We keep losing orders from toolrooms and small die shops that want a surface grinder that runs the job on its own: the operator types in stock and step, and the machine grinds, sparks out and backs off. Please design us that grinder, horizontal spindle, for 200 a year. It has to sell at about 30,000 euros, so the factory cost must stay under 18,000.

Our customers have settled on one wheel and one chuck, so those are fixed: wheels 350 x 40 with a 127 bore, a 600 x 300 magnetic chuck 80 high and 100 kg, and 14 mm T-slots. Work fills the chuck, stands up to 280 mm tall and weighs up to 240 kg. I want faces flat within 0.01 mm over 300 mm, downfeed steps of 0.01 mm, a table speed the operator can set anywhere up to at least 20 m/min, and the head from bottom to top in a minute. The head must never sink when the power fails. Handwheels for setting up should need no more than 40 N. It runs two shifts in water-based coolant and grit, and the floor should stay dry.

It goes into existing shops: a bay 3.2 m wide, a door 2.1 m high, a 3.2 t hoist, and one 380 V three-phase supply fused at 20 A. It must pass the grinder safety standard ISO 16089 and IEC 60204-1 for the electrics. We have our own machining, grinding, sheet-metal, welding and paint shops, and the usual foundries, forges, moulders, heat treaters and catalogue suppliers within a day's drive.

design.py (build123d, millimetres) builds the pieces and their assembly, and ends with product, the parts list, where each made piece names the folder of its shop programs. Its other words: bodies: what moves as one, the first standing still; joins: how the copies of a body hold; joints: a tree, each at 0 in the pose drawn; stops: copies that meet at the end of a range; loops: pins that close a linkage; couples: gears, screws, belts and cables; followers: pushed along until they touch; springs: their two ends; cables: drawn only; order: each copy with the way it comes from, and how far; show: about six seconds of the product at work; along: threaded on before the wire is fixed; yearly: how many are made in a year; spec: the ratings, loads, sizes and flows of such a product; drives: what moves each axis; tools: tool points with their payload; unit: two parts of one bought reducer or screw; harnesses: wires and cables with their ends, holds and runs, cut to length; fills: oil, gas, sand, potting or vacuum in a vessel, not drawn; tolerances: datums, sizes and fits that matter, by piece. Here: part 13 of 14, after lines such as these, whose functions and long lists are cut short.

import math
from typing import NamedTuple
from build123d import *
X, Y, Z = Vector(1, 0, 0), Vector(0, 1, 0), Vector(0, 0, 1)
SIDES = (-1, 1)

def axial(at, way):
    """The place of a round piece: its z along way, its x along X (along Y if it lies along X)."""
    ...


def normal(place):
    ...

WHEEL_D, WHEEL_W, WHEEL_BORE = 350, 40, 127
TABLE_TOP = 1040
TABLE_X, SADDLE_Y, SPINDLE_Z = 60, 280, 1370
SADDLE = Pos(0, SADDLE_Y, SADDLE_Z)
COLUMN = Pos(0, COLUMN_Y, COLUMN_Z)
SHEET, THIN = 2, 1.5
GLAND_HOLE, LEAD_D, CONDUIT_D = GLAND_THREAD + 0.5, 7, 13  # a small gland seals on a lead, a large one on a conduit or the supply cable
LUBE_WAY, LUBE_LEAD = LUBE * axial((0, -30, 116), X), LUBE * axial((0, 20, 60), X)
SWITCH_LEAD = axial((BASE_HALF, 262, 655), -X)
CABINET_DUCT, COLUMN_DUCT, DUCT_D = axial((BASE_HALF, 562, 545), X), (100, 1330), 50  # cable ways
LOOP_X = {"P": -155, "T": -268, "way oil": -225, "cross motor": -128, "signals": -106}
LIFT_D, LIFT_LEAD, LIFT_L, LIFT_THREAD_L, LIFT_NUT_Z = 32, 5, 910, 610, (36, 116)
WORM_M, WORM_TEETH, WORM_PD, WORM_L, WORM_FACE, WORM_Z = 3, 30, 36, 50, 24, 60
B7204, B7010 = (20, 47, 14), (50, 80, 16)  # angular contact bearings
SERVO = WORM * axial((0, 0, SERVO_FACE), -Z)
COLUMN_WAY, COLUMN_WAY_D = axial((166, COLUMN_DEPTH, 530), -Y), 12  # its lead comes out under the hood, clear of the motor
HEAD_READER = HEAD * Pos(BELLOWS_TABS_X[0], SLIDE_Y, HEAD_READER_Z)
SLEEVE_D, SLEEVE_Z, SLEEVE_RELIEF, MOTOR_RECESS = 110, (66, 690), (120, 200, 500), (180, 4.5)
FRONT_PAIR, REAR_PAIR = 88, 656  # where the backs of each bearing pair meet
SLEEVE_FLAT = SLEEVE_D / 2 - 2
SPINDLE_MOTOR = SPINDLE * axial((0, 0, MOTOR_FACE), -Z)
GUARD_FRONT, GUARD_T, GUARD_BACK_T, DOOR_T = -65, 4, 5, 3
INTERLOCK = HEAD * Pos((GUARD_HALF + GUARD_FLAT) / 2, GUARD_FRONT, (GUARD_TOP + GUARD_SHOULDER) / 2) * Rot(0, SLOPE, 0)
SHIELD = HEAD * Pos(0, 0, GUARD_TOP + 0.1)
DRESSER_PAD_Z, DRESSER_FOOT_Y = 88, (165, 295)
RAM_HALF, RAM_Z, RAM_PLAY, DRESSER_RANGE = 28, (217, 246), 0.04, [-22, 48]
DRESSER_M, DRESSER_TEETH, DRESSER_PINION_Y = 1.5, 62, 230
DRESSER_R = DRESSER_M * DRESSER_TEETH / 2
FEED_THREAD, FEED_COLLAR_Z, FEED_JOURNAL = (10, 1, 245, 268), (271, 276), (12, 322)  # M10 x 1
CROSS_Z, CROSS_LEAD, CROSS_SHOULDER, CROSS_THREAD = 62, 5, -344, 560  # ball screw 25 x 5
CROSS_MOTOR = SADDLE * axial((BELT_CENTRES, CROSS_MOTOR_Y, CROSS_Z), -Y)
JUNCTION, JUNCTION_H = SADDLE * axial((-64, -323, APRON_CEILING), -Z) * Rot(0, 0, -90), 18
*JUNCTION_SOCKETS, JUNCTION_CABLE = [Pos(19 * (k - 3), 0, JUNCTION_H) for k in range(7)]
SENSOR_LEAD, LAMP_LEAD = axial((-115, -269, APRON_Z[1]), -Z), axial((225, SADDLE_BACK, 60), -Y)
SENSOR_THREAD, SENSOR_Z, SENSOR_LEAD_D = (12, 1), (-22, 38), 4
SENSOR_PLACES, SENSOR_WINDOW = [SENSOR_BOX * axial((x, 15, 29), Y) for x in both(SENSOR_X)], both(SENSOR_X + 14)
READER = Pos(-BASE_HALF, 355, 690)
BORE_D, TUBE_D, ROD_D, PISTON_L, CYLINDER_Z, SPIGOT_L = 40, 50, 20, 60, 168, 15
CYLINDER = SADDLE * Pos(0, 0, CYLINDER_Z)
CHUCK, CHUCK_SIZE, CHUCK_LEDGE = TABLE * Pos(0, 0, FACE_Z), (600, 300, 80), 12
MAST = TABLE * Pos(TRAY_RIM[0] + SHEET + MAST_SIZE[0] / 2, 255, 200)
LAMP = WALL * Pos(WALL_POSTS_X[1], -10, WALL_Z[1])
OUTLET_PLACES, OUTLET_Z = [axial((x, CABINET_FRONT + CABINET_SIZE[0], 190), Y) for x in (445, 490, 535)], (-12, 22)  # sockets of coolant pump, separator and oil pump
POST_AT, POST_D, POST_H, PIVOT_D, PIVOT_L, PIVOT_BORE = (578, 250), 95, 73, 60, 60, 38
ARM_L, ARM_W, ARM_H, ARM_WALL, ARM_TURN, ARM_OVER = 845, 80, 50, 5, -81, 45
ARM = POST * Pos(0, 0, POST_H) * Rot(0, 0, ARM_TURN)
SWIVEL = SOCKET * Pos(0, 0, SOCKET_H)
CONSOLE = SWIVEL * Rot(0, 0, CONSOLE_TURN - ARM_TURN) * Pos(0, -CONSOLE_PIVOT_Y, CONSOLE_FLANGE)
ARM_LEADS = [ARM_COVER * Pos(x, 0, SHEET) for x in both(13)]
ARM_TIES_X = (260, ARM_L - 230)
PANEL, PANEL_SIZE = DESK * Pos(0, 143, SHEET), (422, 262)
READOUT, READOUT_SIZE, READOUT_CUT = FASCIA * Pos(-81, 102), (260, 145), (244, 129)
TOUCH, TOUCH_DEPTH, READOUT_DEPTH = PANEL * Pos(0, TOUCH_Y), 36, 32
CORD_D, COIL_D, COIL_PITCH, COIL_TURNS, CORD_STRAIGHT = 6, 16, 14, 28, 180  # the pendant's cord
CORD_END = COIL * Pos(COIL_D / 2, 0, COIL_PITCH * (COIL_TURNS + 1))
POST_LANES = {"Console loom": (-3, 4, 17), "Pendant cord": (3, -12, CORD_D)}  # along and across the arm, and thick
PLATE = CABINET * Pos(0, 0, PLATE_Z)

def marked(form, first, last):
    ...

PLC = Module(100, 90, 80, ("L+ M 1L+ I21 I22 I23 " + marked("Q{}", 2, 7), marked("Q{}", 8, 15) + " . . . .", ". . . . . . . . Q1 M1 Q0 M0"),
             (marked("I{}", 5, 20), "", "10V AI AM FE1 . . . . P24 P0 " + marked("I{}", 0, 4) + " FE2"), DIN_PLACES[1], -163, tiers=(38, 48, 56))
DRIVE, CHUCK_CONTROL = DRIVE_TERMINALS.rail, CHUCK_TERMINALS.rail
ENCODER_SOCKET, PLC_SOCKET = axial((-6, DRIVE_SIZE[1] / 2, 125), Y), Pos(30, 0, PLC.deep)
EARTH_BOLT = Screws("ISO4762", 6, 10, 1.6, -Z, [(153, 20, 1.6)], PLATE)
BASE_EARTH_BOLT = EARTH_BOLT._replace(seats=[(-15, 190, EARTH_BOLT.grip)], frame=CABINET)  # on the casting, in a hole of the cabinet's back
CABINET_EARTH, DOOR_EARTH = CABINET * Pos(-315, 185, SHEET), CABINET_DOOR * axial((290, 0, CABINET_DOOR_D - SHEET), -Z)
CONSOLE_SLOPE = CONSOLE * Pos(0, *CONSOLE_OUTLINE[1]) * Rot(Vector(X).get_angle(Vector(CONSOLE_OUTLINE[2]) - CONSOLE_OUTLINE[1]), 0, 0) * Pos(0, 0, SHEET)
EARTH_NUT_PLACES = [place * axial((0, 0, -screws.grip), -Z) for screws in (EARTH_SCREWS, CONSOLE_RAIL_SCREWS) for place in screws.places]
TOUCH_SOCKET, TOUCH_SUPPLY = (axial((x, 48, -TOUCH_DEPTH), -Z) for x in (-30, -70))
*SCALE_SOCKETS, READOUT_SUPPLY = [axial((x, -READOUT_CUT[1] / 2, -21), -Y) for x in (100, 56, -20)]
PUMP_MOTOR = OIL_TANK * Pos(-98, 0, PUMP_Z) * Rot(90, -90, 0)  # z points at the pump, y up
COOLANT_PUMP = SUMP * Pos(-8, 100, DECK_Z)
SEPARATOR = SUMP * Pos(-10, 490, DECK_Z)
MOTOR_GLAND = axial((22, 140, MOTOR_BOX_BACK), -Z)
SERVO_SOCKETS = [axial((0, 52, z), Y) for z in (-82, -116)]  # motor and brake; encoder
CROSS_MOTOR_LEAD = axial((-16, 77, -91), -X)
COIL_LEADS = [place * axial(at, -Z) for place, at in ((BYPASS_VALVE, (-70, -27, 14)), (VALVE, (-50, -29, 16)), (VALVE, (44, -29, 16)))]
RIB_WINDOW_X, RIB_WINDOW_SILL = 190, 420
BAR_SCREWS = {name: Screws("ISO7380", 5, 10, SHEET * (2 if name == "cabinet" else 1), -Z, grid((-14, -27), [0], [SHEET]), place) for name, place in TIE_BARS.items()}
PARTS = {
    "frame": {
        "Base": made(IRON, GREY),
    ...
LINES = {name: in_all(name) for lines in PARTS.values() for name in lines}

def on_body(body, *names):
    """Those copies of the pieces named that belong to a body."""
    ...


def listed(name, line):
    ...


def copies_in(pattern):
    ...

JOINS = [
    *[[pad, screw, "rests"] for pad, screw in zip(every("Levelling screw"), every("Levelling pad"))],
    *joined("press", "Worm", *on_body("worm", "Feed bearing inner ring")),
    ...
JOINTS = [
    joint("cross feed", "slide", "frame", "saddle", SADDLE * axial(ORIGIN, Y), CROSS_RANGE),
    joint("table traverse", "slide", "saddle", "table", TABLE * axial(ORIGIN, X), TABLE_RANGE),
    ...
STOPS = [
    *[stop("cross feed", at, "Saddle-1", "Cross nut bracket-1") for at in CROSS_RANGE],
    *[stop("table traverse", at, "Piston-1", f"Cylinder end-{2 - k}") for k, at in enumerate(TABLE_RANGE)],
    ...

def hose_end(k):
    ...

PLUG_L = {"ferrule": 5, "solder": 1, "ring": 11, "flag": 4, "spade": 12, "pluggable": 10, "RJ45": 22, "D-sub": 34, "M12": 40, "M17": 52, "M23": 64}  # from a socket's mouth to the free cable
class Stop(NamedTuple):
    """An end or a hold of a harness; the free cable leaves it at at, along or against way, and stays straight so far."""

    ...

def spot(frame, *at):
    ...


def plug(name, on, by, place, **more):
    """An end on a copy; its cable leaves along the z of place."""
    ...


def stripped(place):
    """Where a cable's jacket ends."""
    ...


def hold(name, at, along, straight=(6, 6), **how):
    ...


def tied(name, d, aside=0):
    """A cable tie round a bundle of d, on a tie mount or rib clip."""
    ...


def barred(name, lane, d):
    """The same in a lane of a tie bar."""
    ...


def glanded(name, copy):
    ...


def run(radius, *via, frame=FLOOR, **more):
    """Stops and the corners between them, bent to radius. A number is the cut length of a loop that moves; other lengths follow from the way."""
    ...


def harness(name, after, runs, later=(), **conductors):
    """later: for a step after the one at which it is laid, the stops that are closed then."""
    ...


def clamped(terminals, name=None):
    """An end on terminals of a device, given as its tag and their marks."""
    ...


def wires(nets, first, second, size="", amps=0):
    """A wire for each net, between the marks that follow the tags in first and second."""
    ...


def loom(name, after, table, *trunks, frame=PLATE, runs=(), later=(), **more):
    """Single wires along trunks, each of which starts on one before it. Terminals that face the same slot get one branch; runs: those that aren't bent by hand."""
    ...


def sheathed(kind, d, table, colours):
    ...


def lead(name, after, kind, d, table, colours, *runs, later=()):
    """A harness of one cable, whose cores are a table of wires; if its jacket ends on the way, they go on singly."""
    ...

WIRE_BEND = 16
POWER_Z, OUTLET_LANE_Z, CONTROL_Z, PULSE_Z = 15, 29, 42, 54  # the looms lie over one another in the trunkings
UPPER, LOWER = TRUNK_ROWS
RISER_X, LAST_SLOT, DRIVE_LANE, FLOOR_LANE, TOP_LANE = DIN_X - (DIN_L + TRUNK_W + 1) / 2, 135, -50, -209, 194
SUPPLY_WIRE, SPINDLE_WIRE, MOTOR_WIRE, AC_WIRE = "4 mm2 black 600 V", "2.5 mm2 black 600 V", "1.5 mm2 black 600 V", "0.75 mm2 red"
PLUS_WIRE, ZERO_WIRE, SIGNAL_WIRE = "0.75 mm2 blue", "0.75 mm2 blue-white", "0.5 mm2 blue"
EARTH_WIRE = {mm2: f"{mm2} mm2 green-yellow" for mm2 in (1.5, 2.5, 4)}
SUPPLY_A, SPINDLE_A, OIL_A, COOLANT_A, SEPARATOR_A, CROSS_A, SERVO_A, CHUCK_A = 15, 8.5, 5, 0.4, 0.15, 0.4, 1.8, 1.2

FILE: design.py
# A strip's terminal has a clamp a on the trunking's side and a clamp b on the other. Bridged on X4: 4 to 7 (earth), 13 to 15 (230 V), 16 to 18 (its neutral).
POWER_WIRES = [
    *wires("2L1 2L2 2L3", "Q1 2 4 6", "K1 1 3 5", SUPPLY_WIRE, SUPPLY_A), *wires("2L1 2L2", "K1 1b 3b", "Q7 1 3", SUPPLY_WIRE, 1), *wires("3L1 3L2 3L3", "K1 2 4 6", "W1 1 3 5", SUPPLY_WIRE, SUPPLY_A - 1),
    *[wire for k, size, amps in ((2, SPINDLE_WIRE, SPINDLE_A), (3, MOTOR_WIRE, OIL_A), (4, MOTOR_WIRE, COOLANT_A), (5, MOTOR_WIRE, SEPARATOR_A))
      for wire in wires(marked(f"{k + 2}L{{}}", 1, 3), f"Q{k} 2 4 6", f"K{k} 1 3 5", size, amps)],
    *wires("8L1 8L2 8L3", "Q6 2 4 6", "K6 1 3 5", MOTOR_WIRE, CROSS_A + SERVO_A), *wires("8L1 8L2 8L3", "K6 1b 3b 5b", "U1 L1 L2 L3", MOTOR_WIRE, SERVO_A),
    *wires("U1 V1 W1", "K2 2 4 6", "X4 1a 2a 3a", SPINDLE_WIRE, SPINDLE_A), *wires("U5 V5 W5", "K6 2 4 6", "X4 8a 9a 10a", MOTOR_WIRE, CROSS_A),
    *wires("4L1 4L2", "K2 1b 3b", "K7 L1 L2", SPINDLE_WIRE), *wires("U1 V1", "K7 T1 T2", "K2 2b 4b", SPINDLE_WIRE),  # braking current, for 3 s
    *wires("9L 9N", "F1 2 N2", "U2 L N", AC_WIRE, 0.8), *wires("10L 10N", "F2 2 N2", "X4 13a 16a", AC_WIRE, 1),
    *wires("10L 10N", "X4 14a 17a", "G1 L N", AC_WIRE, 0.7), *wires("10L 10N", "X4 15a 18a", "M7 L N", AC_WIRE, 0.1),
    *wires("PE", "PE 1a", "X4 4a", EARTH_WIRE[2.5]), *wires("PE", "PE 2a", "plate 1", EARTH_WIRE[4]),
    *[wire for k, tag in enumerate(("G1", "T1", "U1", "U2"), 3) for wire in wires("PE", f"PE {k}a", f"{tag} PE", EARTH_WIRE[1.5])],
]
OUTLET_WIRES = [
    *[wire for k, outlet, earth, amps in ((2, "XS3", "8a", OIL_A), (3, "XS1", "9a", COOLANT_A), (4, "XS2", "10a", SEPARATOR_A))
      for wire in (*wires(f"U{k} V{k} W{k}", f"K{k + 1} 2 4 6", f"{outlet} 1 2 6", MOTOR_WIRE, amps), *wires("PE", f"PE {earth}", f"{outlet} 3", EARTH_WIRE[1.5]))],
    *wires("PE", "PE 7a", "door 1", EARTH_WIRE[2.5]),
]
TRANSFORMER_WIRES = [*wires("11L1 11L2", "Q7 2 4", "T1 1U 1V", MOTOR_WIRE, 1), *wires("230V N", "T1 L1 N1", "F1 1 N1", "1.5 mm2 red", 0.8), *wires("230V N", "T1 L2 N2", "F2 1 N1", "1.5 mm2 red", 1)]

# Bridged on X5: 1 to 10 (24 V), 11 to 20 (0 V); on X2: 11 and 12 (24 V), 13 and 14 (0 V), 18 to 20 (READY); on X3: 5 to 7 (24 V).
# The stop button and the door switch lie in series in both channels of K0. Its 14 (READY) feeds the outputs Q8 to Q15, so the motors and the table's valve drop at once, and K7 brakes the wheel in 3 s;
# 38 and 48 drop the line contactor and the servo's torque after 4 s. It resets only through the mirror contacts of all contactors. The chuck stays on.
CONTROL_WIRES = [
    *wires("24V", "G1 plus", "X5 10a", "1.5 mm2 blue", 4), *wires("0V", "G1 minus", "X5 20a", "1.5 mm2 blue-white", 4), *wires("0V>PE", "X5 11a", "PE 16a", EARTH_WIRE[1.5]),
    *[wire for k, (to, amps) in enumerate((("X2 11a", 1), ("PLC L+", 1.6), ("K0 A1", 0.1), ("K0 13", 2.2), ("K0 37", 0.3), ("K4 13", 0.1), ("K6 US", 0.1), ("U1 24V", 0.6), ("U2 24V", 0.1)), 1)
      for wire in wires("24V", f"X5 {k}a", to, PLUS_WIRE, amps)],
    *[wire for k, (to, amps) in enumerate((("X2 13a", 2.6), ("PLC M", 0.3), ("K0 A2", 0.1), ("K1 A2", 1), ("K6 GND", 0.1), ("U1 0V", 0.6), ("U2 0V", 0.1)), 12)
      for wire in wires("0V", f"X5 {k}a", to, ZERO_WIRE, amps)],
    *wires("24V", "X2 12a", "X3 5a", PLUS_WIRE, 0.1), *wires("0V", "X2 14a", "X3 17a", ZERO_WIRE, 1.7),
    *[wire for k in range(1, 5) for wire in (*wires("0V", f"K{k} A2b", f"K{k + 1} A2", ZERO_WIRE, 0.8), *wires(f"OPEN{k}", f"K{k} 22", f"K{k + 1} 21", SIGNAL_WIRE))],
    *[wire for k in (4, 3) for wire in wires("24V", f"K{k} 13b", f"K{k - 1} 13", SIGNAL_WIRE)],
    *[wire for k in (2, 3, 4) for wire in wires(f"RUNS{k - 1}", f"K{k} 14", f"X1 {k + 6}a", SIGNAL_WIRE)],
    *wires("S11 S21", "K0 S11 S21", "X2 1a 3a", SIGNAL_WIRE), *wires("STOP1 STOP2", "X2 2a 4a", "X3 1a 11a", SIGNAL_WIRE), *wires("S12 S22", "X3 2a 12a", "K0 S12 S22", SIGNAL_WIRE),
    *wires("START", "X2 5a", "K1 21", SIGNAL_WIRE), *wires("S34", "K5 22", "K0 S34", SIGNAL_WIRE), *wires("LINE", "K0 38", "K1 A1", SIGNAL_WIRE, 0.25), *wires("STO", "K0 48", "U1 STO", SIGNAL_WIRE),
    *wires("READY", "K0 14", "X2 18a", PLUS_WIRE, 2.2), *wires("READY", "X2 19a", "PLC 1L+", PLUS_WIRE, 2.1), *wires("READY", "X2 20a", "PLC I23", SIGNAL_WIRE),
    *wires(marked("I{}", 5, 16), "X1 1a 2a 3a 4a 5a 6a 7a 11a 12a 13a 14a 15a", "PLC " + marked("I{}", 5, 16), SIGNAL_WIRE),
    *wires("I17 I18 I19 I20", "X3 8a 18a 4a 14a", "PLC I17 I18 I19 I20", SIGNAL_WIRE),
    *wires("Q2 I22", "PLC Q2 I22", "U1 SON RDY", SIGNAL_WIRE), *wires("Q3 Q4 I21", "PLC Q3 Q4 I21", "U2 ON DEM OK", SIGNAL_WIRE), *wires("Q5", "PLC Q5", "X2 6a", SIGNAL_WIRE),
    *wires("Q6 Q7 Q13 Q14", "PLC Q6 Q7 Q13 Q14", "X3 10a 20a 9a 19a", SIGNAL_WIRE, 1.25),
    *wires("Q8", "PLC Q8", "K7 11", SIGNAL_WIRE, 0.2), *wires("SPINDLE BRAKE1 BRAKE2", "K7 12 B1 B2", "K2 A1 31 32", SIGNAL_WIRE, 0.2),  # K7 locks K2 out while it brakes
    *[wire for k, out in ((3, "Q9"), (4, "Q10"), (5, "Q15")) for wire in wires(out, f"PLC {out}", f"K{k} A1", SIGNAL_WIRE, 0.2)], *wires("Q11 Q12", "PLC Q11 Q12", "K6 R L", SIGNAL_WIRE),
]


def through_trunkings(z):
    """From the rear of the upper trunking round by the riser, and on under the servo drive and the chuck control."""
    return [(LAST_SLOT, UPPER, z), (RISER_X, UPPER, z), (RISER_X, LOWER, z), (LAST_SLOT, LOWER, z), (144, LOWER, z), (156, DRIVE_LANE, z), (285, DRIVE_LANE, z)]


def earth_ring(name, bolt, out):
    """It lies on the toothed washer, with its barrel bent up."""
    (seat,) = bolt.places
    return plug(name, *copies_in(bolt), f"ring M{bolt.d}", axial(seat.position, (out + normal(seat) / 3).normalized()), row=normal(seat))


SUPPLY_D, OUTLET_LOOM_D, DOOR_BOND_L = CONDUIT_D, 14, 290
WALL_SUPPLY = axial((40, 2340, SUPPLY_D / 2), -Y)
SUPPLY_JACKET, DOOR_BOND = stripped(PLATE * axial((-336, 40, 85), Y)), tied("door bond", 3.7)
PHASE_COLOURS = "brown black grey green-yellow"
CABINET_HARNESSES = [
    lead("Supply cable", "Isolator switch block-1", "4x4 rubber cable H07RN-F", SUPPLY_D, [*wires("L1 L2 L3", "wall L1 L2 L3", "Q0 1 3 5", amps=SUPPLY_A), *wires("PE", "wall PE", "PE 11b")], PHASE_COLOURS,
         run(60, Stop("wall", "ends", {"by": "open", "at": WALL_SUPPLY.position, "out": -Y}, WALL_SUPPLY.position, -Y), *[(x, y, SUPPLY_D / 2) for x, y in ((40, 1780), (490, 1450), (490, 100))],
             glanded("gland", "Cable gland-1"), tied("supply", SUPPLY_D), SUPPLY_JACKET),
         run(WIRE_BEND, SUPPLY_JACKET, (-325, 150, 105), (-288, 150, 149), clamped("Q0 1 3 5"), frame=PLATE, dressed=True),
         run(WIRE_BEND, SUPPLY_JACKET, (-336, 200, 75), (-273, 200, 34), clamped("PE 11b"), frame=PLATE, dressed=True)),  # the earth core is the longest
    harness("Feeder", "Isolator switch block-1", [run(WIRE_BEND, clamped("Q0 2 4 6"), (-288, 15, 149), (-338, -35, 125), tied("feeder", 9), (-338, -105, 125), (-336, -170, 20), (-330, FLOOR_LANE - 4, 20), (-260, FLOOR_LANE - 4, 20),
                                                      clamped("Q1 1 3 5"), frame=PLATE, dressed=True)], wires=wires("1L1 1L2 1L3", "Q0 2 4 6", "Q1 1 3 5", SUPPLY_WIRE, SUPPLY_A)),
    loom("Power loom", "Busbar-1", POWER_WIRES, [earth_ring("plate", EARTH_BOLT, Z), (153, UPPER, POWER_Z), *through_trunkings(POWER_Z)],
         [(RISER_X, -20, POWER_Z), (RISER_X, -45, 29), (RISER_X, -95, 29), (-295, -150, 60), (-295, FLOOR_LANE, 85), tied("floor", 10), (-235, FLOOR_LANE, 85), (-170, FLOOR_LANE, 85)],
         [(232, DRIVE_LANE, POWER_Z), (238, -60, 30), (246, -60, 133), (246, -80, 133)], later={"@switchgear": "floor", "Cabinet fan-1": "M7:L"}),
    loom("Outlet loom", "Busbar-1", OUTLET_WIRES,
         [(-240, UPPER, OUTLET_LANE_Z), (158, UPPER, OUTLET_LANE_Z), (158, 150, 20), tied("plate 1", OUTLET_LOOM_D), (308, 150, 20), tied("plate 2", OUTLET_LOOM_D), tied("plate 3", OUTLET_LOOM_D),
          (308, -95, 12), (308, -135, 12), (308, -169, 23), clamped("XS1 1 2 6 3")],
         [(308, -100, 12), (308, -125, 45), (308, -125, 113), (308, -169, 113), clamped("XS3 1 2 6 3")], [(308, -125, 68), (308, -169, 68), clamped("XS2 1 2 6 3")],
         [(308, -125, 68), (340, -150, 90), (340, -150, 125), DOOR_BOND],
         runs=[run(30, DOOR_BOND, DOOR_BOND_L, (335, -40, 135), (305, -40, 200), (290, -110, 215), plug("door", "Earth tab-2", "flag 6.3", DOOR_EARTH * axial((0, 0, 8), Y)), frame=PLATE)],
         later={"@switchgear": "XS1, XS2, XS3, door bond", "@cabinet door": "door"}),
    loom("Control loom", "Busbar-1", CONTROL_WIRES, through_trunkings(CONTROL_Z)),
    loom("Transformer loom", "Busbar-1", TRANSFORMER_WIRES, [(0, FLOOR_LANE - 5, 20), (120, FLOOR_LANE - 5, 20), (150, -190, 133), (226, -190, 133)]),
    *[harness(f"Servo {name} pair", "Busbar-1", [run(8, clamped(f"PLC {out}"), (x, DRIVE_LANE, PULSE_Z), (x, LOWER + y, PULSE_Z), (144 - y / 2, LOWER + y, PULSE_Z), (156 - y / 2, DRIVE_LANE + y, PULSE_Z), (drive, DRIVE_LANE + y, PULSE_Z),
                                                     clamped(f"U1 {to}"), frame=PLATE, cover="twisted", dressed=True, **{"in": "Trunking-2"})], wires=wires(to, f"PLC {out}", f"U1 {to}", SIGNAL_WIRE))
      for name, out, to, x, y, drive in (("step", "Q0 M0", "PUL PUL0", -195, 3, 180), ("direction", "Q1 M1", "DIR DIR0", -210, -3, 200))],
    harness("Base bond", "Earth bolt-2", [run(12, clamped("PE 10b"), (-217, 188, 22), (-195, 188, 8), (30, 190, 24), (30, 190, -8), earth_ring("base", BASE_EARTH_BOLT, Y), frame=PLATE, dressed=True)],
            {"@switchgear": "PE"}, wires=wires("PE", "PE 10b", "base 1", EARTH_WIRE[4])),
    harness("Cabinet bond", "@switchgear", [run(12, clamped("PE 1b"), (-273, 188, 22), (-315, 185, 26), plug("case", "Earth tab-1", "spade 6.3", CABINET_EARTH * Pos(0, 0, 8) * Rot(0, 0, 90)), frame=PLATE, dressed=True)],
            wires=wires("PE", "PE 1b", "case 1", EARTH_WIRE[4])),
]

# ---------------------------------------------------------------- wiring: the console; but for the pendant's cord and the scales' leads

DIN_COLOURS = "white brown green yellow grey pink blue red"  # DIN 47100
KNOB_NETS, KNOB_MARKS = "REF WIPER COMMON SCREEN", "10V AI AM FE1"

# Bridged on X6: 15 to 17 (24 V), 18 to 20 (0 V).
CONSOLE_WIRES = [
    *wires(marked("I{}", 5, 11) + " RUNS1 RUNS2 RUNS3 I12 I13 I14", "X1 " + marked("{}b", 1, 13), "X6 " + marked("{}a", 1, 13), SIGNAL_WIRE),
    *wires("I15 I16", "X1 14b 15b", "X7 1a 2a", SIGNAL_WIRE), *wires("S11 STOP1 S21 STOP2 START Q5 READY", "X2 1b 2b 3b 4b 5b 6b 19b", "X7 3a 4a 5a 6a 11a 12a 13a", SIGNAL_WIRE),
    *wires("READY", "X2 18b", "X6 14a", SIGNAL_WIRE), *wires("24V", "X2 11b", "X6 15a", PLUS_WIRE, 0.8), *wires("0V", "X2 13b", "X6 18a", ZERO_WIRE, 0.9),
    *wires("24V", "X2 12b", "X7 14a", PLUS_WIRE), *wires("0V", "X2 14b", "X7 15a", ZERO_WIRE), *wires("PE", "PE 20b", "case 1", EARTH_WIRE[2.5]),
    *[wire for net, mark, colour in zip(*map(str.split, (KNOB_NETS, KNOB_MARKS, DIN_COLOURS))) for wire in wires(net, f"jacket {net}", f"PLC {mark}", f"0.34 mm2 {colour}")],
]


def chained(net, size, first, mark, tags):
    """A common that goes on from device to device, with twin ferrules."""
    pins = [first, *[f"{tag} {mark}" for tag in tags.split()]]
    return [wire for a, b in zip(pins, pins[1:]) for wire in wires(net, a, b, size)]


COMMON_WIRE = "0.5 mm2 blue-white"
LEFT_PANEL_WIRES = [
    *[wire for k in range(1, 8) for wire in wires(f"I{k + 4}", f"X6 {k}b", f"S{k} 14", SIGNAL_WIRE)], *[wire for k in (1, 2, 3) for wire in wires(f"RUNS{k}", f"X6 {k + 7}b", f"S{k} X1", SIGNAL_WIRE)],
    *wires("I12 I13", "X6 11b 12b", "S8 14 24", SIGNAL_WIRE), *wires("I14", "X6 13b", "S9 14", SIGNAL_WIRE), *chained("READY", SIGNAL_WIRE, "X6 14b", "X1", "S5 S4 S7 S6"),
    *chained("24V", SIGNAL_WIRE, "X6 15b", "13", "S5 S4 S3 S2 S1 S8 S7 S6 S9"), *chained("0V", COMMON_WIRE, "X6 18b", "X2", "S5 S4 S3 S2 S1 S7 S6"),
]
RIGHT_PANEL_WIRES = [
    *wires("I15", "X7 1b", "S10 14", SIGNAL_WIRE), *wires("I16", "X7 2b", "S11 14", SIGNAL_WIRE), *wires("S11 STOP1 S21 STOP2", "X7 3b 4b 5b 6b", "S0 11 12 21 22", SIGNAL_WIRE),
    *wires("START READY", "X7 11b 13b", "S12 14 X1", SIGNAL_WIRE), *wires("Q5", "X7 12b", "H1 X1", SIGNAL_WIRE),
    *chained("24V", SIGNAL_WIRE, "X7 14b", "13", "S12 S10 S11"), *chained("0V", COMMON_WIRE, "X7 15b", "X2", "S12 H1"), *wires("PE", "case 1", "panel 1", EARTH_WIRE[1.5]),
]
ARM_BEND, PANEL_LANE = 44, -68
ARM_LANES = {"Cross scale lead": -22, "Pendant cord": -13, "Console loom": 7, "Vertical scale lead": 21.5}  # side by side on the arm's floor

def in_post(name):
    x, y, _ = POST_LANES[name]
    return hold("post", spot(ARM, x, y, -POST_H - 7), Z, (10, 10), by="Post grommet-1")


def in_arm(name, d):
    """The two ties on the arm's floor."""
    return [hold(f"arm {k}", spot(ARM, x, ARM_LANES[name], ARM_WALL + d / 2), ARM.x_axis.direction, tie="Console arm-1") for k, x in enumerate(ARM_TIES_X, 1)]


def along_arm(name):
    """Up the post and along the arm's floor."""
    x, y, d = POST_LANES[name]
    floor = ARM_WALL + d / 2 + 0.5
    return [in_post(name), spot(ARM, x, y, ARM_H - floor), spot(ARM, 90, y, ARM_H - floor - 3), *in_arm(name, d)]


def to_controller(name, marks, x):
    """From the post to the controller's upper terminals."""
    jacket = stripped(PLATE * axial((x, 78, 95), -Z))
    return run(36, in_post(name), (x, 78, 150), jacket, frame=PLATE), run(12, jacket, (x, 78, 66), clamped(f"PLC {marks}"), frame=PLATE, dressed=True)


def under_nut(name, k, out):
    place = EARTH_NUT_PLACES[k]
    return plug(name, f"Earth nut-{k + 1}", "ring M4", axial(place.position, (out + normal(place) / 2).normalized()), row=normal(place))


def on_slope(*points):
    return [spot(CONSOLE_SLOPE, at) for at in points]


def strip_side(table, tag):
    return clamped(" ".join([tag, *[pin.split(".")[1] for wire in table for pin in wire[1:3] if pin.startswith(f"{tag}.")]]))


ACROSS_CONSOLE = CONSOLE.x_axis.direction
LOOM_POST, LOOM_TIE = in_post("Console loom"), tied("console floor", POST_LANES["Console loom"][2])
PANEL_TIES, PANEL_FORK = [tied("panel left", 9), tied("panel right", 8)], hold("fork", spot(CONSOLE, 140, 300, 165), CONSOLE.y_axis.direction)
PENDANT_MARKS = "P24 P0 I0 I1 I2 I3 I4 FE2"
CONSOLE_HARNESSES = [
    # The loom, with the network and step knob cables in its braid, takes the swings of arm and console as twist along the pivots; it is tied with both at the middle of their ranges.
    loom("Console loom", "Console clamp lever-1", CONSOLE_WIRES,
         [LOOM_POST, (-156, 160, 156), (-150, 160, 100), (-150, TOP_LANE, 70), (-150, TOP_LANE, 40), (-225, TOP_LANE, 40)], [(-150, TOP_LANE, 40), (-90, TOP_LANE, 40)],
         [LOOM_TIE, spot(CONSOLE, -175, 171, 15), *on_slope((-175, 25, 12), (-120, 25, 12), (-60, 25, 10)), tied("console slope", 8), *on_slope((60, 25, 10), (120, 25, 12))],
         [*on_slope((-120, 25, 12), (-60, 60, 20), (-50, 105, 18)), under_nut("case", 2, -ACROSS_CONSOLE)],
         runs=[run(ARM_BEND, *along_arm("Console loom"), spot(ARM, ARM_L + 7, 0, 15), spot(SWIVEL, 7, 0, 104), LOOM_TIE, cover="braid"),
               run(32, plug("network", "Controller-1", "RJ45", PLC.places[0] * PLC_SOCKET), spot(PLATE, -208, 10, 160), LOOM_POST), *to_controller("Console loom", KNOB_MARKS, -255),
               run(32, LOOM_TIE, (-200, 168, 24), (-200, 240, 50), (-30, 245, 72), plug("touch panel", "Touch panel-1", "RJ45", TOUCH * TOUCH_SOCKET), frame=CONSOLE),
               run(32, clamped("R1 1 2 3 E"), (-133, 148, 42), (-125, 240, 78), (-208, 240, 78), (-208, 164, 26), LOOM_TIE, frame=CONSOLE)],
         cables=[{"kind": "Cat6 screened robot cable", "d": 6, "from": "network", "to": "touch panel"},
                 sheathed("4x0.34 screened robot cable", 6, wires(KNOB_NETS, "R1 3 2 1 E", f"jacket {KNOB_NETS}"), DIN_COLOURS)]),
    lead("Pendant cord", "@pendant", "8x0.25 screened cable", CORD_D, wires("24V 0V A B AXIS STEP ENABLE SCREEN", "pendant 1 2 3 4 5 6 7 8", f"PLC {PENDANT_MARKS}", amps=0.1), DIN_COLOURS,
         run(75, plug("pendant", "Pendant-1", "lead", CORD_END), (830, -705, 215), (700, -600, 260), glanded("gland", "Small cable gland-4")),
         run(37, glanded("gland", "Small cable gland-4"), (ARM_L + 10, -16, 41), (ARM_L - 70, -18, 39), *along_arm("Pendant cord")[::-1], frame=ARM),
         *to_controller("Pendant cord", PENDANT_MARKS, -213)),
    loom("Left panel loom", "Earth nut-1", LEFT_PANEL_WIRES, [PANEL_TIES[0], (-75, -58, PANEL_LANE), (-153, -58, PANEL_LANE), (-153, 82, PANEL_LANE)], [(-75, -58, PANEL_LANE), (48, -58, PANEL_LANE)], frame=PANEL,
         runs=[run(24, strip_side(LEFT_PANEL_WIRES, "X6"), (-120, 335, 140), (-160, 290, 175), (-150, 240, 105), (-75, 215, 95), PANEL_TIES[0], frame=CONSOLE, cover="ties")], later={"@panel": "X6"}),
    loom("Right panel loom", "Earth nut-1", RIGHT_PANEL_WIRES, [PANEL_TIES[1], (75, -58, PANEL_LANE), (153, -58, PANEL_LANE), (153, 82, PANEL_LANE)],
         [(136, -58, PANEL_LANE), (136, -70, -22), under_nut("panel", 0, PANEL.y_axis.direction)], frame=PANEL,
         runs=[run(20, strip_side(RIGHT_PANEL_WIRES, "X7"), (115, 338, 145), PANEL_FORK, frame=CONSOLE), run(24, PANEL_FORK, (170, 240, 110), (75, 205, 85), PANEL_TIES[1], frame=CONSOLE, cover="ties"),
               run(12, under_nut("case", 3, ACROSS_CONSOLE), *on_slope((212, 105, 18), (205, 150, 40)), spot(CONSOLE, 145, 330, 165), PANEL_FORK, dressed=True)], later={"@panel": "X7, case"}),
    *[harness(f"{name} supply", "@panel", [run(WIRE_BEND, clamped(f"X6 {plus} {zero}"), *way, plug("unit", f"{name}-1", "pluggable 5.08 2", socket), frame=CONSOLE, cover="twisted")],
              wires=[*wires("24V", f"X6 {plus}", "unit 1", PLUS_WIRE, 0.4), *wires("0V", f"X6 {zero}", "unit 2", ZERO_WIRE, 0.4)])
      for name, plus, zero, socket, way in (("Touch panel", "17b", "20b", TOUCH * TOUCH_SUPPLY, [(-100, 322, 138), (-50, 315, 160), (-50, 260, 85)]), ("Readout", "16b", "19b", READOUT * READOUT_SUPPLY, [(-106, 325, 142), (-101, 275, 185)]))],
]

# ---------------------------------------------------------------- wiring: the machine

# A motor's cable is wired into its terminal box, with ring lugs and a gland, before the motor is fitted. Screens are earthed at the cabinet or the readout.
SPINDLE_CABLE_D, SERVO_CABLE_D, ENCODER_CABLE_D, CROSS_CABLE_D, LUBE_CABLE_D, MASTER_CABLE_D, LIMIT_CABLE_D, DOOR_CABLE_D, UNIT_LEAD_D = 9.6, 8.1, 6.1, 6.4, 5.7, 7.6, 5.1, 5.7, 4.7
SADDLE_LOOP_L, HEAD_LOOP_L, DOOR_CONDUIT_L, CHUCK_CONDUIT_L = 660, 660, 990, 1680
CONDUIT, DUCT = "conduit 10", spot(PLATE.inverse(), CABINET_DUCT.position)


def through_duct(x, y, z):
    """From the second rib into the cabinet at x, y of the grommet's bore, and on to z over the plate."""
    return [spot(PLATE, DUCT.X + x, DUCT.Y + y, height) for height in (-70, z)]


def to_strip(terminals, d, rib, aside, bore, lane):
    """The runs from a clip on a rib over the cabinet's tie bar to the upper side of a strip."""
    end, clip, bar = clamped(terminals), tied(f"rib {rib}", d, aside), barred("cabinet", lane, d)
    x = spot(PLATE.inverse(), end.at).X
    jacket, (outside, inside) = stripped(PLATE * axial((x, TOP_LANE + 2, 60), -Z)), through_duct(*bore, spot(PLATE.inverse(), bar.at).Z)
    return (run(38, clip, (clip.at.X, outside.Y, clip.at.Z), outside, inside, bar, (bar.at.X, jacket.at.Y, jacket.at.Z), jacket), run(WIRE_BEND, jacket, (end.at.X, end.at.Y, jacket.at.Z), end, dressed=True))


def from_saddle(name, d, y, z):
    """From under the saddle's beam, in a loop that hangs beside the oil hoses, to the second rib, and behind it to the right at y and z."""
    x, block = LOOP_X[name], tied(f"block {name}", d)
    return [run(4 * d, tied(f"beam {name}", d), (x, block.at.Y, 775), block), run(130, block, SADDLE_LOOP_L, (x, 215, 340), tied(f"loop {name}", d))], [tied(f"loop {name}", d), (x, y, 440), (RIB_WINDOW_X - 9, y, z)]


def in_hood(d, fixed, moving):
    """A loop that hangs behind the spindle motor, from a lane of the column's tie bar to one of the motor's."""
    a, b = barred("column", fixed, d), barred("motor", moving, d)
    return run(94, b, HEAD_LOOP_L, (b.at.X, b.at.Y, 1220), (a.at.X, a.at.Y, 1220), a)


def unit(name, copy, place):
    return plug(name, copy, "lead", place)


def in_junction(k, **more):
    return plug(f"socket{k}", "Junction box-1", "M12 4", JUNCTION * JUNCTION_SOCKETS[k - 1], keyed="numbered sleeves, as the sockets", **more)


def under_junction(k, x):
    """The corners of a drip loop from x to the k-th socket."""
    at = in_junction(k).at
    return [(x, at.Y, at.Z - 24), at - Z * 24]


def from_readout(k, name):
    """A scale's armoured lead: down the console's pivot, along the arm, out of its cover, and round the base to the right side of the pedestal."""
    s, way, aside = SIDES[k], ARM_LEADS[k], -SIDES[k] * LEAD_D / 2
    grommet, corner = hold("grommet", way.position, normal(way), by=f"Arm grommet-{k + 1}"), tied("base corner", LEAD_D, aside)
    end = plug("readout", "Readout-1", "D-sub 9", READOUT * SCALE_SOCKETS[1 - k], fitted_in_place=True, keyed="marked with its axis")
    return [run(48, end, spot(SWIVEL, -4, s * 11, 70), (ARM_L - 14, s * 11, 22), *in_arm(name, LEAD_D)[::-1], (10, s * 23, ARM_H / 2), grommet, frame=ARM),
            run(48, grommet, (470 + 10 * s, 520, 615), (432 + 4 * s, 800, 625 + 4 * s), (432 + 4 * s, 909, 665 + 4 * s), corner),
            run(42, corner, (241, 909, 660 + 4 * s), tied("pedestal right front", LEAD_D, aside), tied("pedestal right", LEAD_D, aside))]


def lamp_coupling(out, **more):
    """A half of the plug pair behind the splash wall, which comes off with its lamp."""
    at = tied("wall 1", LEAD_D).at + Z * 130
    return Stop("coupling", "ends", {"by": "M12 4", "at": at, "out": out, "row": X, "body": "saddle", **more}, at + out * PLUG_L["M12"], out)


def plugged_in(k):
    return plug("plug", f"Outlet-{k}", "M23 6", OUTLET_PLACES[k - 1] * Pos(0, 0, OUTLET_Z[1]), keyed="each insert has a key position of its own")


def motor_wires(k, to, amps):
    return wires(f"U{k} V{k} W{k} PE", "motor U V W PE", to, amps=amps)


CROSS_LOOP, CROSS_BEHIND = from_saddle("cross motor", CROSS_CABLE_D, 685, 500)
MASTER_LOOP, MASTER_BEHIND = from_saddle("signals", MASTER_CABLE_D, 668, 530)
SERVO_JACKET, CHUCK_JACKET = stripped(PLATE * axial((194, 150, 75), -Y)), stripped(PLATE * axial((264, -75, 150), Y))
SCALE_WIRES, SCALE_CABLE = wires("5V GND A /A B /B R /R", "reader 1 2 3 4 5 6 7 8", "readout 7 2 6 1 8 3 9 5", amps=0.06), "8x0.14 grey screened robot cable in stainless armour"
VALVE_TIE, SENSOR_SEAL = tied("apron valves", UNIT_LEAD_D), hold("seal", spot(SADDLE * SENSOR_LEAD, 0, 0, 10), Z, (10, 10), by="glue", on="Saddle-1")
MASTER_MARKS, DOOR_GLANDS = "X3 7b 17b 8b 18b 9b 19b 10b 20b", [glanded("guard", "Cable gland-4"), glanded("column", "Cable gland-3")]
CHUCK_GLANDS = [glanded("mast foot", "Small cable gland-3"), glanded("mast arm", "Cable gland-5"), glanded("cabinet", "Cable gland-2")]
IN_CABINET = copies_in(BAR_SCREWS["cabinet"])[-1]
MACHINE_HARNESSES = [
    lead("Spindle motor cable", IN_CABINET, "4x2.5 PUR chain cable", SPINDLE_CABLE_D, motor_wires(1, "X4 1b 2b 3b 4b", SPINDLE_A), PHASE_COLOURS,
         run(36, unit("motor", "Spindle motor-1", SPINDLE_MOTOR * MOTOR_GLAND * Pos(0, 0, 16)), (-51, 1483, 1548), barred("motor", 11, SPINDLE_CABLE_D)), in_hood(SPINDLE_CABLE_D, 5, 11),
         run(36, barred("column", 5, SPINDLE_CABLE_D), (140, 1502, 1556), (138, 1430, 1556), (138, 1430, 1485), tied("column spindle 2", SPINDLE_CABLE_D)),
         run(50, tied("column spindle 2", SPINDLE_CABLE_D), tied("column spindle 1", SPINDLE_CABLE_D), (110, 1432, 1140), (104, 1340, 1020), (108, 1340, 720), (141, 1290, 486), tied("shelf power", SPINDLE_CABLE_D, 5), (141, 900, 520),
             tied("rib motors", SPINDLE_CABLE_D, -5)), *to_strip("X4 1b 2b 3b 4b", SPINDLE_CABLE_D, "motors", -5, (-3, -14), 9)),
    lead("Servo motor cable", IN_CABINET, "6x0.75 orange screened servo cable", SERVO_CABLE_D,
         [*wires("U6 V6 W6 PE", "motor 1 2 3 7", "U1 U V W E", amps=SERVO_A), *wires("BRAKE BRAKE0", "motor 4 5", "U1 BK BK0", amps=0.5)], f"{PHASE_COLOURS} red blue",
         run(46, plug("motor", "Servo motor-1", "M17 7", SERVO * SERVO_SOCKETS[0]), (63, 1317, 700), (130, 1230, 700), (130, 1170, 486), tied("shelf power", SERVO_CABLE_D, -5), (128, 900, 525),
             tied("rib motors", SERVO_CABLE_D, 5), (181, 552, 489), *through_duct(10, 2, 75), SERVO_JACKET), run(WIRE_BEND, SERVO_JACKET, clamped("U1 U V W E BK BK0"), dressed=True)),
    lead("Encoder cable", IN_CABINET, "6x0.25 green screened twisted pair cable", ENCODER_CABLE_D, wires("5V GND DATA /DATA CELL CELL0", "motor 1 2 3 4 5 6", "drive 1 2 3 4 5 6", amps=0.15), DIN_COLOURS,
         run(36, plug("motor", "Servo motor-1", "M17 8", SERVO * SERVO_SOCKETS[1]), (63, 1351, 690), (150, 1372, 680), (176, 1330, 484), tied("shelf signals", ENCODER_CABLE_D, -3), (170, 900, 557),
             tied("rib signals", ENCODER_CABLE_D, -3), (181, 565, 557), *through_duct(8, 13, 150), spot(PLATE, 194, 214, 140), plug("drive", "Servo drive-1", "D-sub 15", DRIVE * ENCODER_SOCKET))),
    lead("Door switch cable", IN_CABINET, "4x0.5 PUR chain cable", DOOR_CABLE_D, wires("STOP1 S12 STOP2 S22", "switch 11 12 21 22", "X3 1b 2b 11b 12b"), DIN_COLOURS,
         run(25, unit("switch", "Door interlock switch-1", INTERLOCK * axial((0, 48, -GUARD_T - 7.5), Y)), DOOR_GLANDS[0]),
         run(70, DOOR_GLANDS[0], DOOR_CONDUIT_L, (168, 565, 1466), (233, 900, 1440), (345, 1240, 1490), DOOR_GLANDS[1], cover=CONDUIT),
         run(22, DOOR_GLANDS[1], (175, 1260, 1490), spot(COLUMN * COLUMN_WAY, 0, 0, 70), spot(COLUMN * COLUMN_WAY, 0, 0, -22), tied("column signals 1", DOOR_CABLE_D, 3)),
         run(40, tied("column signals 1", DOOR_CABLE_D, 3), (118, 1432, 1105), (120, 1345, 1020), (108, 1320, 880), (108, 1320, 715), (184, 1235, 494), tied("shelf signals", DOOR_CABLE_D, 3), (178, 900, 563),
             tied("rib signals", DOOR_CABLE_D, 3)), *to_strip("X3 1b 2b 11b 12b", DOOR_CABLE_D, "signals", 3, (-4, 14), 12)),
    lead("Cross limit cable", IN_CABINET, "3x0.5 PUR cable", LIMIT_CABLE_D, wires("24V I19 I20", "switch 11 12 22", "X3 5b 4b 14b"), "brown black white",
         run(30, unit("switch", "Cross limit switch-1", SWITCH_LEAD), spot(SWITCH_LEAD, 0, 0, 45), (182, 262, 546), tied("rib switch", LIMIT_CABLE_D)), *to_strip("X3 5b 4b 14b", LIMIT_CABLE_D, "switch", 0, (-3, 7), 11)),
    lead("Lubricator cable", IN_CABINET, "3x0.75 PUR cable", LUBE_CABLE_D, wires("10L 10N PE", "pump L N PE", "X4 15b 16b 5b", amps=0.2), "brown blue green-yellow",
         run(30, unit("pump", "Lubricator-1", LUBE_LEAD * Pos(0, 0, -27)), (-292, 205, 370), tied("arch lubricator", LUBE_CABLE_D), (-330, 430, 420), (-330, 570, 490), (-182, 570, 490), tied("rib lubricator", LUBE_CABLE_D),
             (-182, 650, 490), (181, 650, 513), tied("rib feeds", LUBE_CABLE_D, 3.5)), *to_strip("X4 15b 16b 5b", LUBE_CABLE_D, "feeds", 3.5, (-7, -4), 8)),
    lead("Cross motor cable", "@hose block", "4x0.75 PUR chain cable", CROSS_CABLE_D, motor_wires(5, "X4 8b 9b 10b 7b", CROSS_A), PHASE_COLOURS,
         run(24, unit("motor", "Cross motor-1", CROSS_MOTOR * CROSS_MOTOR_LEAD), tied("apron cross motor", CROSS_CABLE_D), (-105, 31, 841), (-128, 40, 779), tied("beam cross motor", CROSS_CABLE_D)),
         *CROSS_LOOP, run(40, *CROSS_BEHIND, tied("rib feeds", CROSS_CABLE_D, -3.5)), *to_strip("X4 8b 9b 10b 7b", CROSS_CABLE_D, "feeds", -3.5, (-14, -9), 7),
         later={"@saddle": "loop cross motor, rib feeds", IN_CABINET: "cabinet bar, X4"}),
    lead("Saddle master cable", "@hose block", "8x0.5 PUR chain cable", MASTER_CABLE_D, wires("24V 0V I17 I18 Q13 Q14 Q6 Q7", "box plus minus 4 5 2 3 1 6", MASTER_MARKS, amps=1.7), "brown blue white green yellow grey pink red",
         run(28, unit("box", "Junction box-1", JUNCTION * JUNCTION_CABLE), (-64, 14, 779), (-106, 40, 779), tied("beam signals", MASTER_CABLE_D)),
         *MASTER_LOOP, run(40, *MASTER_BEHIND, tied("rib saddle", MASTER_CABLE_D)), *to_strip(MASTER_MARKS, MASTER_CABLE_D, "saddle", 0, (-14, 4), 10),
         later={"@saddle": "loop signals, rib saddle", IN_CABINET: "cabinet bar, X3"}),
    harness("Valve leads", "@hose block",
            [laid for k, (valve, place) in enumerate(zip(("Bypass valve-1", "Directional valve-1", "Directional valve-1"), COIL_LEADS), 1)
             for laid in (run(18, unit(f"coil{k}", valve, place), (min(place.position.X, -175), VALVE_TIE.at.Y, VALVE_TIE.at.Z), VALVE_TIE),
                          run(18, VALVE_TIE, (-110, -12, 838), *under_junction(k, -108), in_junction(k)))],
            cables=[sheathed("2x0.5 PUR cable", UNIT_LEAD_D, wires(f"{out} 0V", f"coil{k} 1 2", f"socket{k} 4 3", amps=amps), "black blue") for k, (out, amps) in enumerate((("Q6", 0.85), ("Q13", 1.25), ("Q14", 1.25)), 1)]),
    harness("Sensor leads", "@sensors",
            [laid for k, (s, place) in enumerate(zip(SIDES, SENSOR_PLACES), 4)
             for laid in (run(15, unit(f"sensor{k}", f"Proximity switch-{k - 3}", place * axial((0, 0, SENSOR_Z[0]), -Z)), (place.position.X, 11, 899), (SENSOR_SEAL.at.X, 11, 899), SENSOR_SEAL),
                          run(16, SENSOR_SEAL, (-112, 5, 790), *under_junction(k, -100), in_junction(k, fitted_in_place=True)))],
            cables=[sheathed("3x0.25 PUR cable", SENSOR_LEAD_D, wires(f"24V 0V I{k + 13}", f"sensor{k} 1 3 4", f"socket{k} 1 3 4"), "brown blue black") for k in (4, 5)]),
    lead("Lamp extension", "@hose block", "2x0.75 PUR cable", LEAD_D, wires("Q7 0V", "coupling 4 3", "socket6 4 3", amps=0.4), "brown blue",
         run(26, lamp_coupling(-Z, mates="Lamp lead.coupling", fitted_in_place=True), tied("wall 1", LEAD_D), (225, 662, 850), (225, 662, 760), glanded("gland", "Small cable gland-2"),
             tied("beam lamp 2", LEAD_D), tied("beam lamp 1", LEAD_D), (225, 70, 779), (225, -5, 841), tied("apron lamp", LEAD_D), (-10, -5, 841), *under_junction(6, -10), in_junction(6)),
         later={"@right wall": "wall 1", "Lamp head-1": "coupling"}),
    lead("Lamp lead", "Lamp head-1", "2x0.5 PUR cable", UNIT_LEAD_D, wires("Q7 0V", "lamp 1 2", "coupling 4 3", amps=0.4), "brown blue",
         run(20, unit("lamp", "Lamp arm-1", LAMP * axial((0, 9, 3), Y)), (286, 695, 1544), (305, 695, 1490), tied("wall 2", UNIT_LEAD_D), lamp_coupling(Z, mates="Lamp extension.coupling"))),
    lead("Chuck lead", IN_CABINET, "3x1 PUR robot cable", LEAD_D, wires("CHUCK CHUCK0 PE", "chuck 1 2 PE", "U2 P M E", amps=CHUCK_A), "brown blue green-yellow",
         run(60, unit("chuck", "Magnetic chuck-1", CHUCK * axial((CHUCK_SIZE[0] / 2 + 18, 110, 48), X)), (640, 470, 1075), CHUCK_GLANDS[0]),
         run(25, CHUCK_GLANDS[0], (8, 0, 22), (0, -5, 491), (0, 205, 493.5), CHUCK_GLANDS[1], frame=MAST),
         run(110, CHUCK_GLANDS[1], CHUCK_CONDUIT_L, (915, 790, 560), (830, 890, 70), (600, 900, 130), CHUCK_GLANDS[2], cover=CONDUIT),
         run(30, CHUCK_GLANDS[2], (264, -169, 158), CHUCK_JACKET, frame=PLATE), run(12, CHUCK_JACKET, (264, -55, 150), (264, -55, 98), clamped("U2 P M E"), frame=PLATE, dressed=True)),
    lead("Cross scale lead", "Console clamp lever-1", SCALE_CABLE, LEAD_D, SCALE_WIRES, DIN_COLOURS, *from_readout(0, "Cross scale lead"),
         run(42, tied("pedestal right", LEAD_D, LEAD_D / 2), (241, 1447, 692), (55, 1447, 705), (-80, 1447, 685), (-241, 1447, 695), tied("pedestal left", LEAD_D), (-241, 1100, 635), tied("pedestal left front", LEAD_D),
             (-241, 912, 655), (-424, 928, 660), tied("base left rear", LEAD_D), tied("base left", LEAD_D), unit("reader", "Scale reader-1", READER * axial((-29, 35, 18), Y))), later={"Arm grommet-1": "grommet"}),
    lead("Vertical scale lead", "Console clamp lever-1", SCALE_CABLE, LEAD_D, SCALE_WIRES, DIN_COLOURS, *from_readout(1, "Vertical scale lead"),
         run(42, tied("pedestal right", LEAD_D, -LEAD_D / 2), (241, 1447, 700), (55, 1447, 713), (0, 1447, 745), (0, 1447, 845), (0, 1350, 880), (60, 1360, 1060), (110, 1440, 1085), (176, 1430, 1150),
             tied("column signals 1", LEAD_D, -3.5), tied("column signals 2", LEAD_D, -3.5), (176, 1440, 1565), (141, 1532, 1565), barred("column", 7, LEAD_D)), in_hood(LEAD_D, 7, 12),
         run(42, barred("motor", 12, LEAD_D), (-50, 1498, 1548), (-66, 1440, 1545), tied("motor", LEAD_D), (-65, 1190, 1515), (-22, 1135, 1500), (-22, 1060, 1490), glanded("gland", "Small cable gland-1"),
             (-22, 862, 1490), (-122, 862, 1490), (-122, 958, 1465), tied("head", LEAD_D)),
         run(110, tied("head", LEAD_D), unit("reader", "Vertical scale reader-1", HEAD_READER * axial((-34, -33, 35), Z))), later={"Arm grommet-2": "grommet"}),
    lead("Oil pump cable", "@hydraulic unit", "4x1.5 PUR cable", 8, motor_wires(2, "plug 1 2 6 3", OIL_A), PHASE_COLOURS,
         run(45, plugged_in(3), (540, 950, 165), (590, 1180, 10), (840, 1700, 10), (864, 1835, 45), tied("oil tank end", 17), (880, 1915, 230), (885, 1915, 345), tied("oil tank", 17), (720, 1915, 345), (728, 2005, 394), (736, 2070, 339), (725, 2204, 341), (542, 2202, 339),
             unit("motor", "Pump motor-1", PUMP_MOTOR * axial((-112, -47, -140), -Y)), cover="conduit 12")),
    *[lead(f"{name} cable", "@coolant set", "4x1 rubber cable H07RN-F", 9, motor_wires(k + 2, "plug 1 2 6 3", amps), PHASE_COLOURS,
           run(45, plugged_in(k), (380 + 45 * k, 900 + 15 * k, 130), (300, 940 + 20 * k, 5), (-425, 940 + 20 * k, 5), (-425, 820 + aside, 290), (-425, 820 + aside, 390), tied("coolant deck", 9, aside), *way, unit("motor", copy, place)))
      for k, (name, copy, amps, aside, place, way) in enumerate((
          ("Coolant pump", "Coolant pump-1", COOLANT_A, -4.5, COOLANT_PUMP * axial((-66, -28, 92), -Y), [(-545, 815, 388), (-545, 620, 386), (-570, 500, 445), (-600, 395, 450), (-739, 395, 472)]),
          ("Separator", "Separator drive-1", SEPARATOR_A, 4.5, SEPARATOR * axial((85, 100, 255), -Y), [(-590, 825, 390), (-590, 850, 635)])), 1)],
]


def on_banjo(name, on, k):
    return plug(name, on, "fitting", hose_end(k), drawn=f"Banjo fitting-{k + 1}")


def beside_tube(x, side):
    return hold(f"tube {x}", spot(CYLINDER, x, side * (TUBE_D + CYLINDER_HOSE_D) / 2, 0), X, tie="Cylinder tube-1")


CYLINDER_HOSE_D = 16

CYLINDER_HOSES = [  # from the valves' manifold to the table's drive
    harness(f"Cylinder hose {name}", "@cylinder end 2", [run(52, on_banjo("valve", "Valve manifold-1", port), *way, on_banjo("cylinder", f"Cylinder end-{k}", k + 3), frame=SADDLE)],
            {"Cylinder dowel-1": "valve"}, cables=[{"kind": "black hydraulic hose 16x10", "d": CYLINDER_HOSE_D, "from": "valve", "to": "cylinder"}])
    for name, port, k, way in (("A", 2, 2, [(-207, -33, 62), (-207, -33, CYLINDER_Z), beside_tube(-300, -1)]), ("B", 3, 1, [(-184, 33, 62), (-196, 33, CYLINDER_Z), beside_tube(-90, 1), beside_tube(90, 1), beside_tube(270, 1)]))
]

# Supplies. Each cable above 24 V has an earth core; plate, cabinet, door, base, console and panel are bonded to the strip PE.
#   380 V, three phases, 17.3 A: supply cable 4 x 4, isolator Q0, breaker Q1 (20 A), line contactor K1, busbar W1
#     spindle motor 8.5 A: Q2, K2 with brake K7, X4, spindle motor cable 4 x 2.5        oil pump 5 A: Q3, K3, outlet XS3, oil pump cable 4 x 1.5
#     coolant pump 0.4 A: Q4, K4, XS1, coolant pump cable 4 x 1                         separator 0.15 A: Q5, K5, XS2, separator cable 4 x 1
#     cross motor 0.4 A: Q6 (4 A), starter K6, X4, cross motor cable 4 x 0.75           servo 1.8 A and its brake (24 V, 0.5 A): Q6, drive U1, servo motor cable 6 x 0.75
#   230 V, 1.8 A: transformer T1 behind Q7 (4 A), ahead of K1; its secondary is earthed by a link on its own terminals
#     F1 (3 A): chuck control U2                                                        F2 (3 A), X4: supply G1, cabinet fan M7 (power loom), lubricator (lubricator cable 3 x 0.75)
#   110 V DC, 1.2 A: U2, chuck lead 3 x 1
#   24 V DC, 4 A: G1, which limits at 5 A; 0 V is earthed
#     table valve 1.25 A (Q13 or Q14), bypass valve 0.85 A (Q6), lamp 0.4 A (Q7), proximity switches (I17, I18): PLC, X3, saddle master cable, junction box, M12 leads
#     cross limit switch (I19, I20): X3, cross limit cable                              door switch: safety relay K0, X3, door switch cable
#     stop button (K0), buttons and selectors (I5 to I16), their lamps, buzzer (Q5), touch panel, readout: X1 and X2, console loom, X6 and X7, panel looms
#     pendant (I0 to I4, from the PLC's fused sensor supply): pendant cord             step knob (10 V, analogue input): step knob cable
#   5 V: encoder from U1 by the encoder cable; both scales from the readout by their leads
HARNESSES = [*CABINET_HARNESSES, *CONSOLE_HARNESSES, *MACHINE_HARNESSES, *CYLINDER_HOSES]
TOUCH_DOWN = TABLE_TOP + CHUCK_SIZE[2] + WHEEL_D / 2 + 0.1 - SPINDLE_Z

TOLERANCES = {
    "Dresser body": {"general": "ISO 2768-fH", "datums": [(50, DRESSER_PINION_Y, DRESSER_PAD_Z), (-RAM_HALF, DRESSER_PINION_Y, sum(RAM_Z) / 2)],
                     "features": [{"at": (RAM_HALF, DRESSER_PINION_Y, sum(RAM_Z) / 2), "place": 0.02}]},
    "Spindle sleeve": {"general": "ISO 2768-fH", "datums": [(0, SLEEVE_FLAT, SLEEVE_Z[0]), (0, SLEEVE_D / 2, sum(SLEEVE_Z) / 2)],
                       "features": [{"at": (0, B7010[1] / 2, z), "size": "H5", "position": 0.025, "ra": 0.4} for z in (FRONT_PAIR, REAR_PAIR)]},
    "Spindle shaft": {"general": "ISO 2768-fH", "datums": [(0, B7010[0] / 2 + 2, FRONT_PAIR - B7010[2]), (0, B7010[0] / 2, FRONT_PAIR)],
                      "features": [{"at": (0, B7010[0] / 2, z), "size": "js5", "position": 0.025, "ra": 0.2} for z in (FRONT_PAIR, REAR_PAIR)]},
    "together": [["Base", "Column"], ["Base", "Worm case"], ["Base", "Cross nut bracket"], ["Table", "Table rack"], ["Saddle", "Cylinder end"], ["Table pinion shaft", "Table pinion"]],
}


product = {
    "name": "CNC surface grinder 300 x 600",
    "yearly": 200,
    "pieces": {name: listed(name, line) for name, line in LINES.items()},
    "bodies": {body: on_body(body, *lines) for body, lines in PARTS.items()},
    "joins": JOINS,
    "joints": JOINTS,
    "stops": STOPS,
    "loops": [{"between": ["slot shield", "dresser quill"], "type": "slot", "at": SHIELD.position + Z * THIN / 2, "axis": Z, "along": X}],
    "couples": [
        {"follows": "worm wheel", "drive": "downfeed", "ratio": -360 / LIFT_LEAD, "between": ["Worm wheel-1", "Elevating screw-1"]},
        {"follows": "worm", "drive": "worm wheel", "ratio": -WORM_TEETH, "between": ["Worm-1", "Worm wheel-1"]},
        {"follows": "cross screw", "drive": "cross feed", "ratio": 360 / CROSS_LEAD, "between": ["Cross ball screw-1", "Cross ball nut-1"], "unit": True},
        {"follows": "cross motor", "drive": "cross screw", "between": ["Cross motor pulley-1", "Cross screw pulley-1"], "belt": "Cross belt-1"},
        {"follows": "dresser traverse", "drive": "dresser lever", "ratio": math.radians(DRESSER_R), "between": ["Dresser ram-1", "Dresser pinion-1"]},
        {"follows": "diamond", "drive": "dresser feed", "ratio": -FEED_THREAD[1] / 360, "between": ["Diamond holder-1", "Dresser feed screw-1"]},
    ],
    "followers": [
        {"joint": "door switch", "between": ["Door switch plunger-1", "Guard door-1"], "toward": 1},
        {"joint": "front limit", "between": ["Limit switch plunger-1", "Cross dog-1"], "toward": 1},
        {"joint": "rear limit", "between": ["Limit switch plunger-2", "Cross dog-2"], "toward": 1},
        {"joint": "shutter", "between": ["Shutter roller-1", "Shutter rod-1"], "toward": -1},
    ],
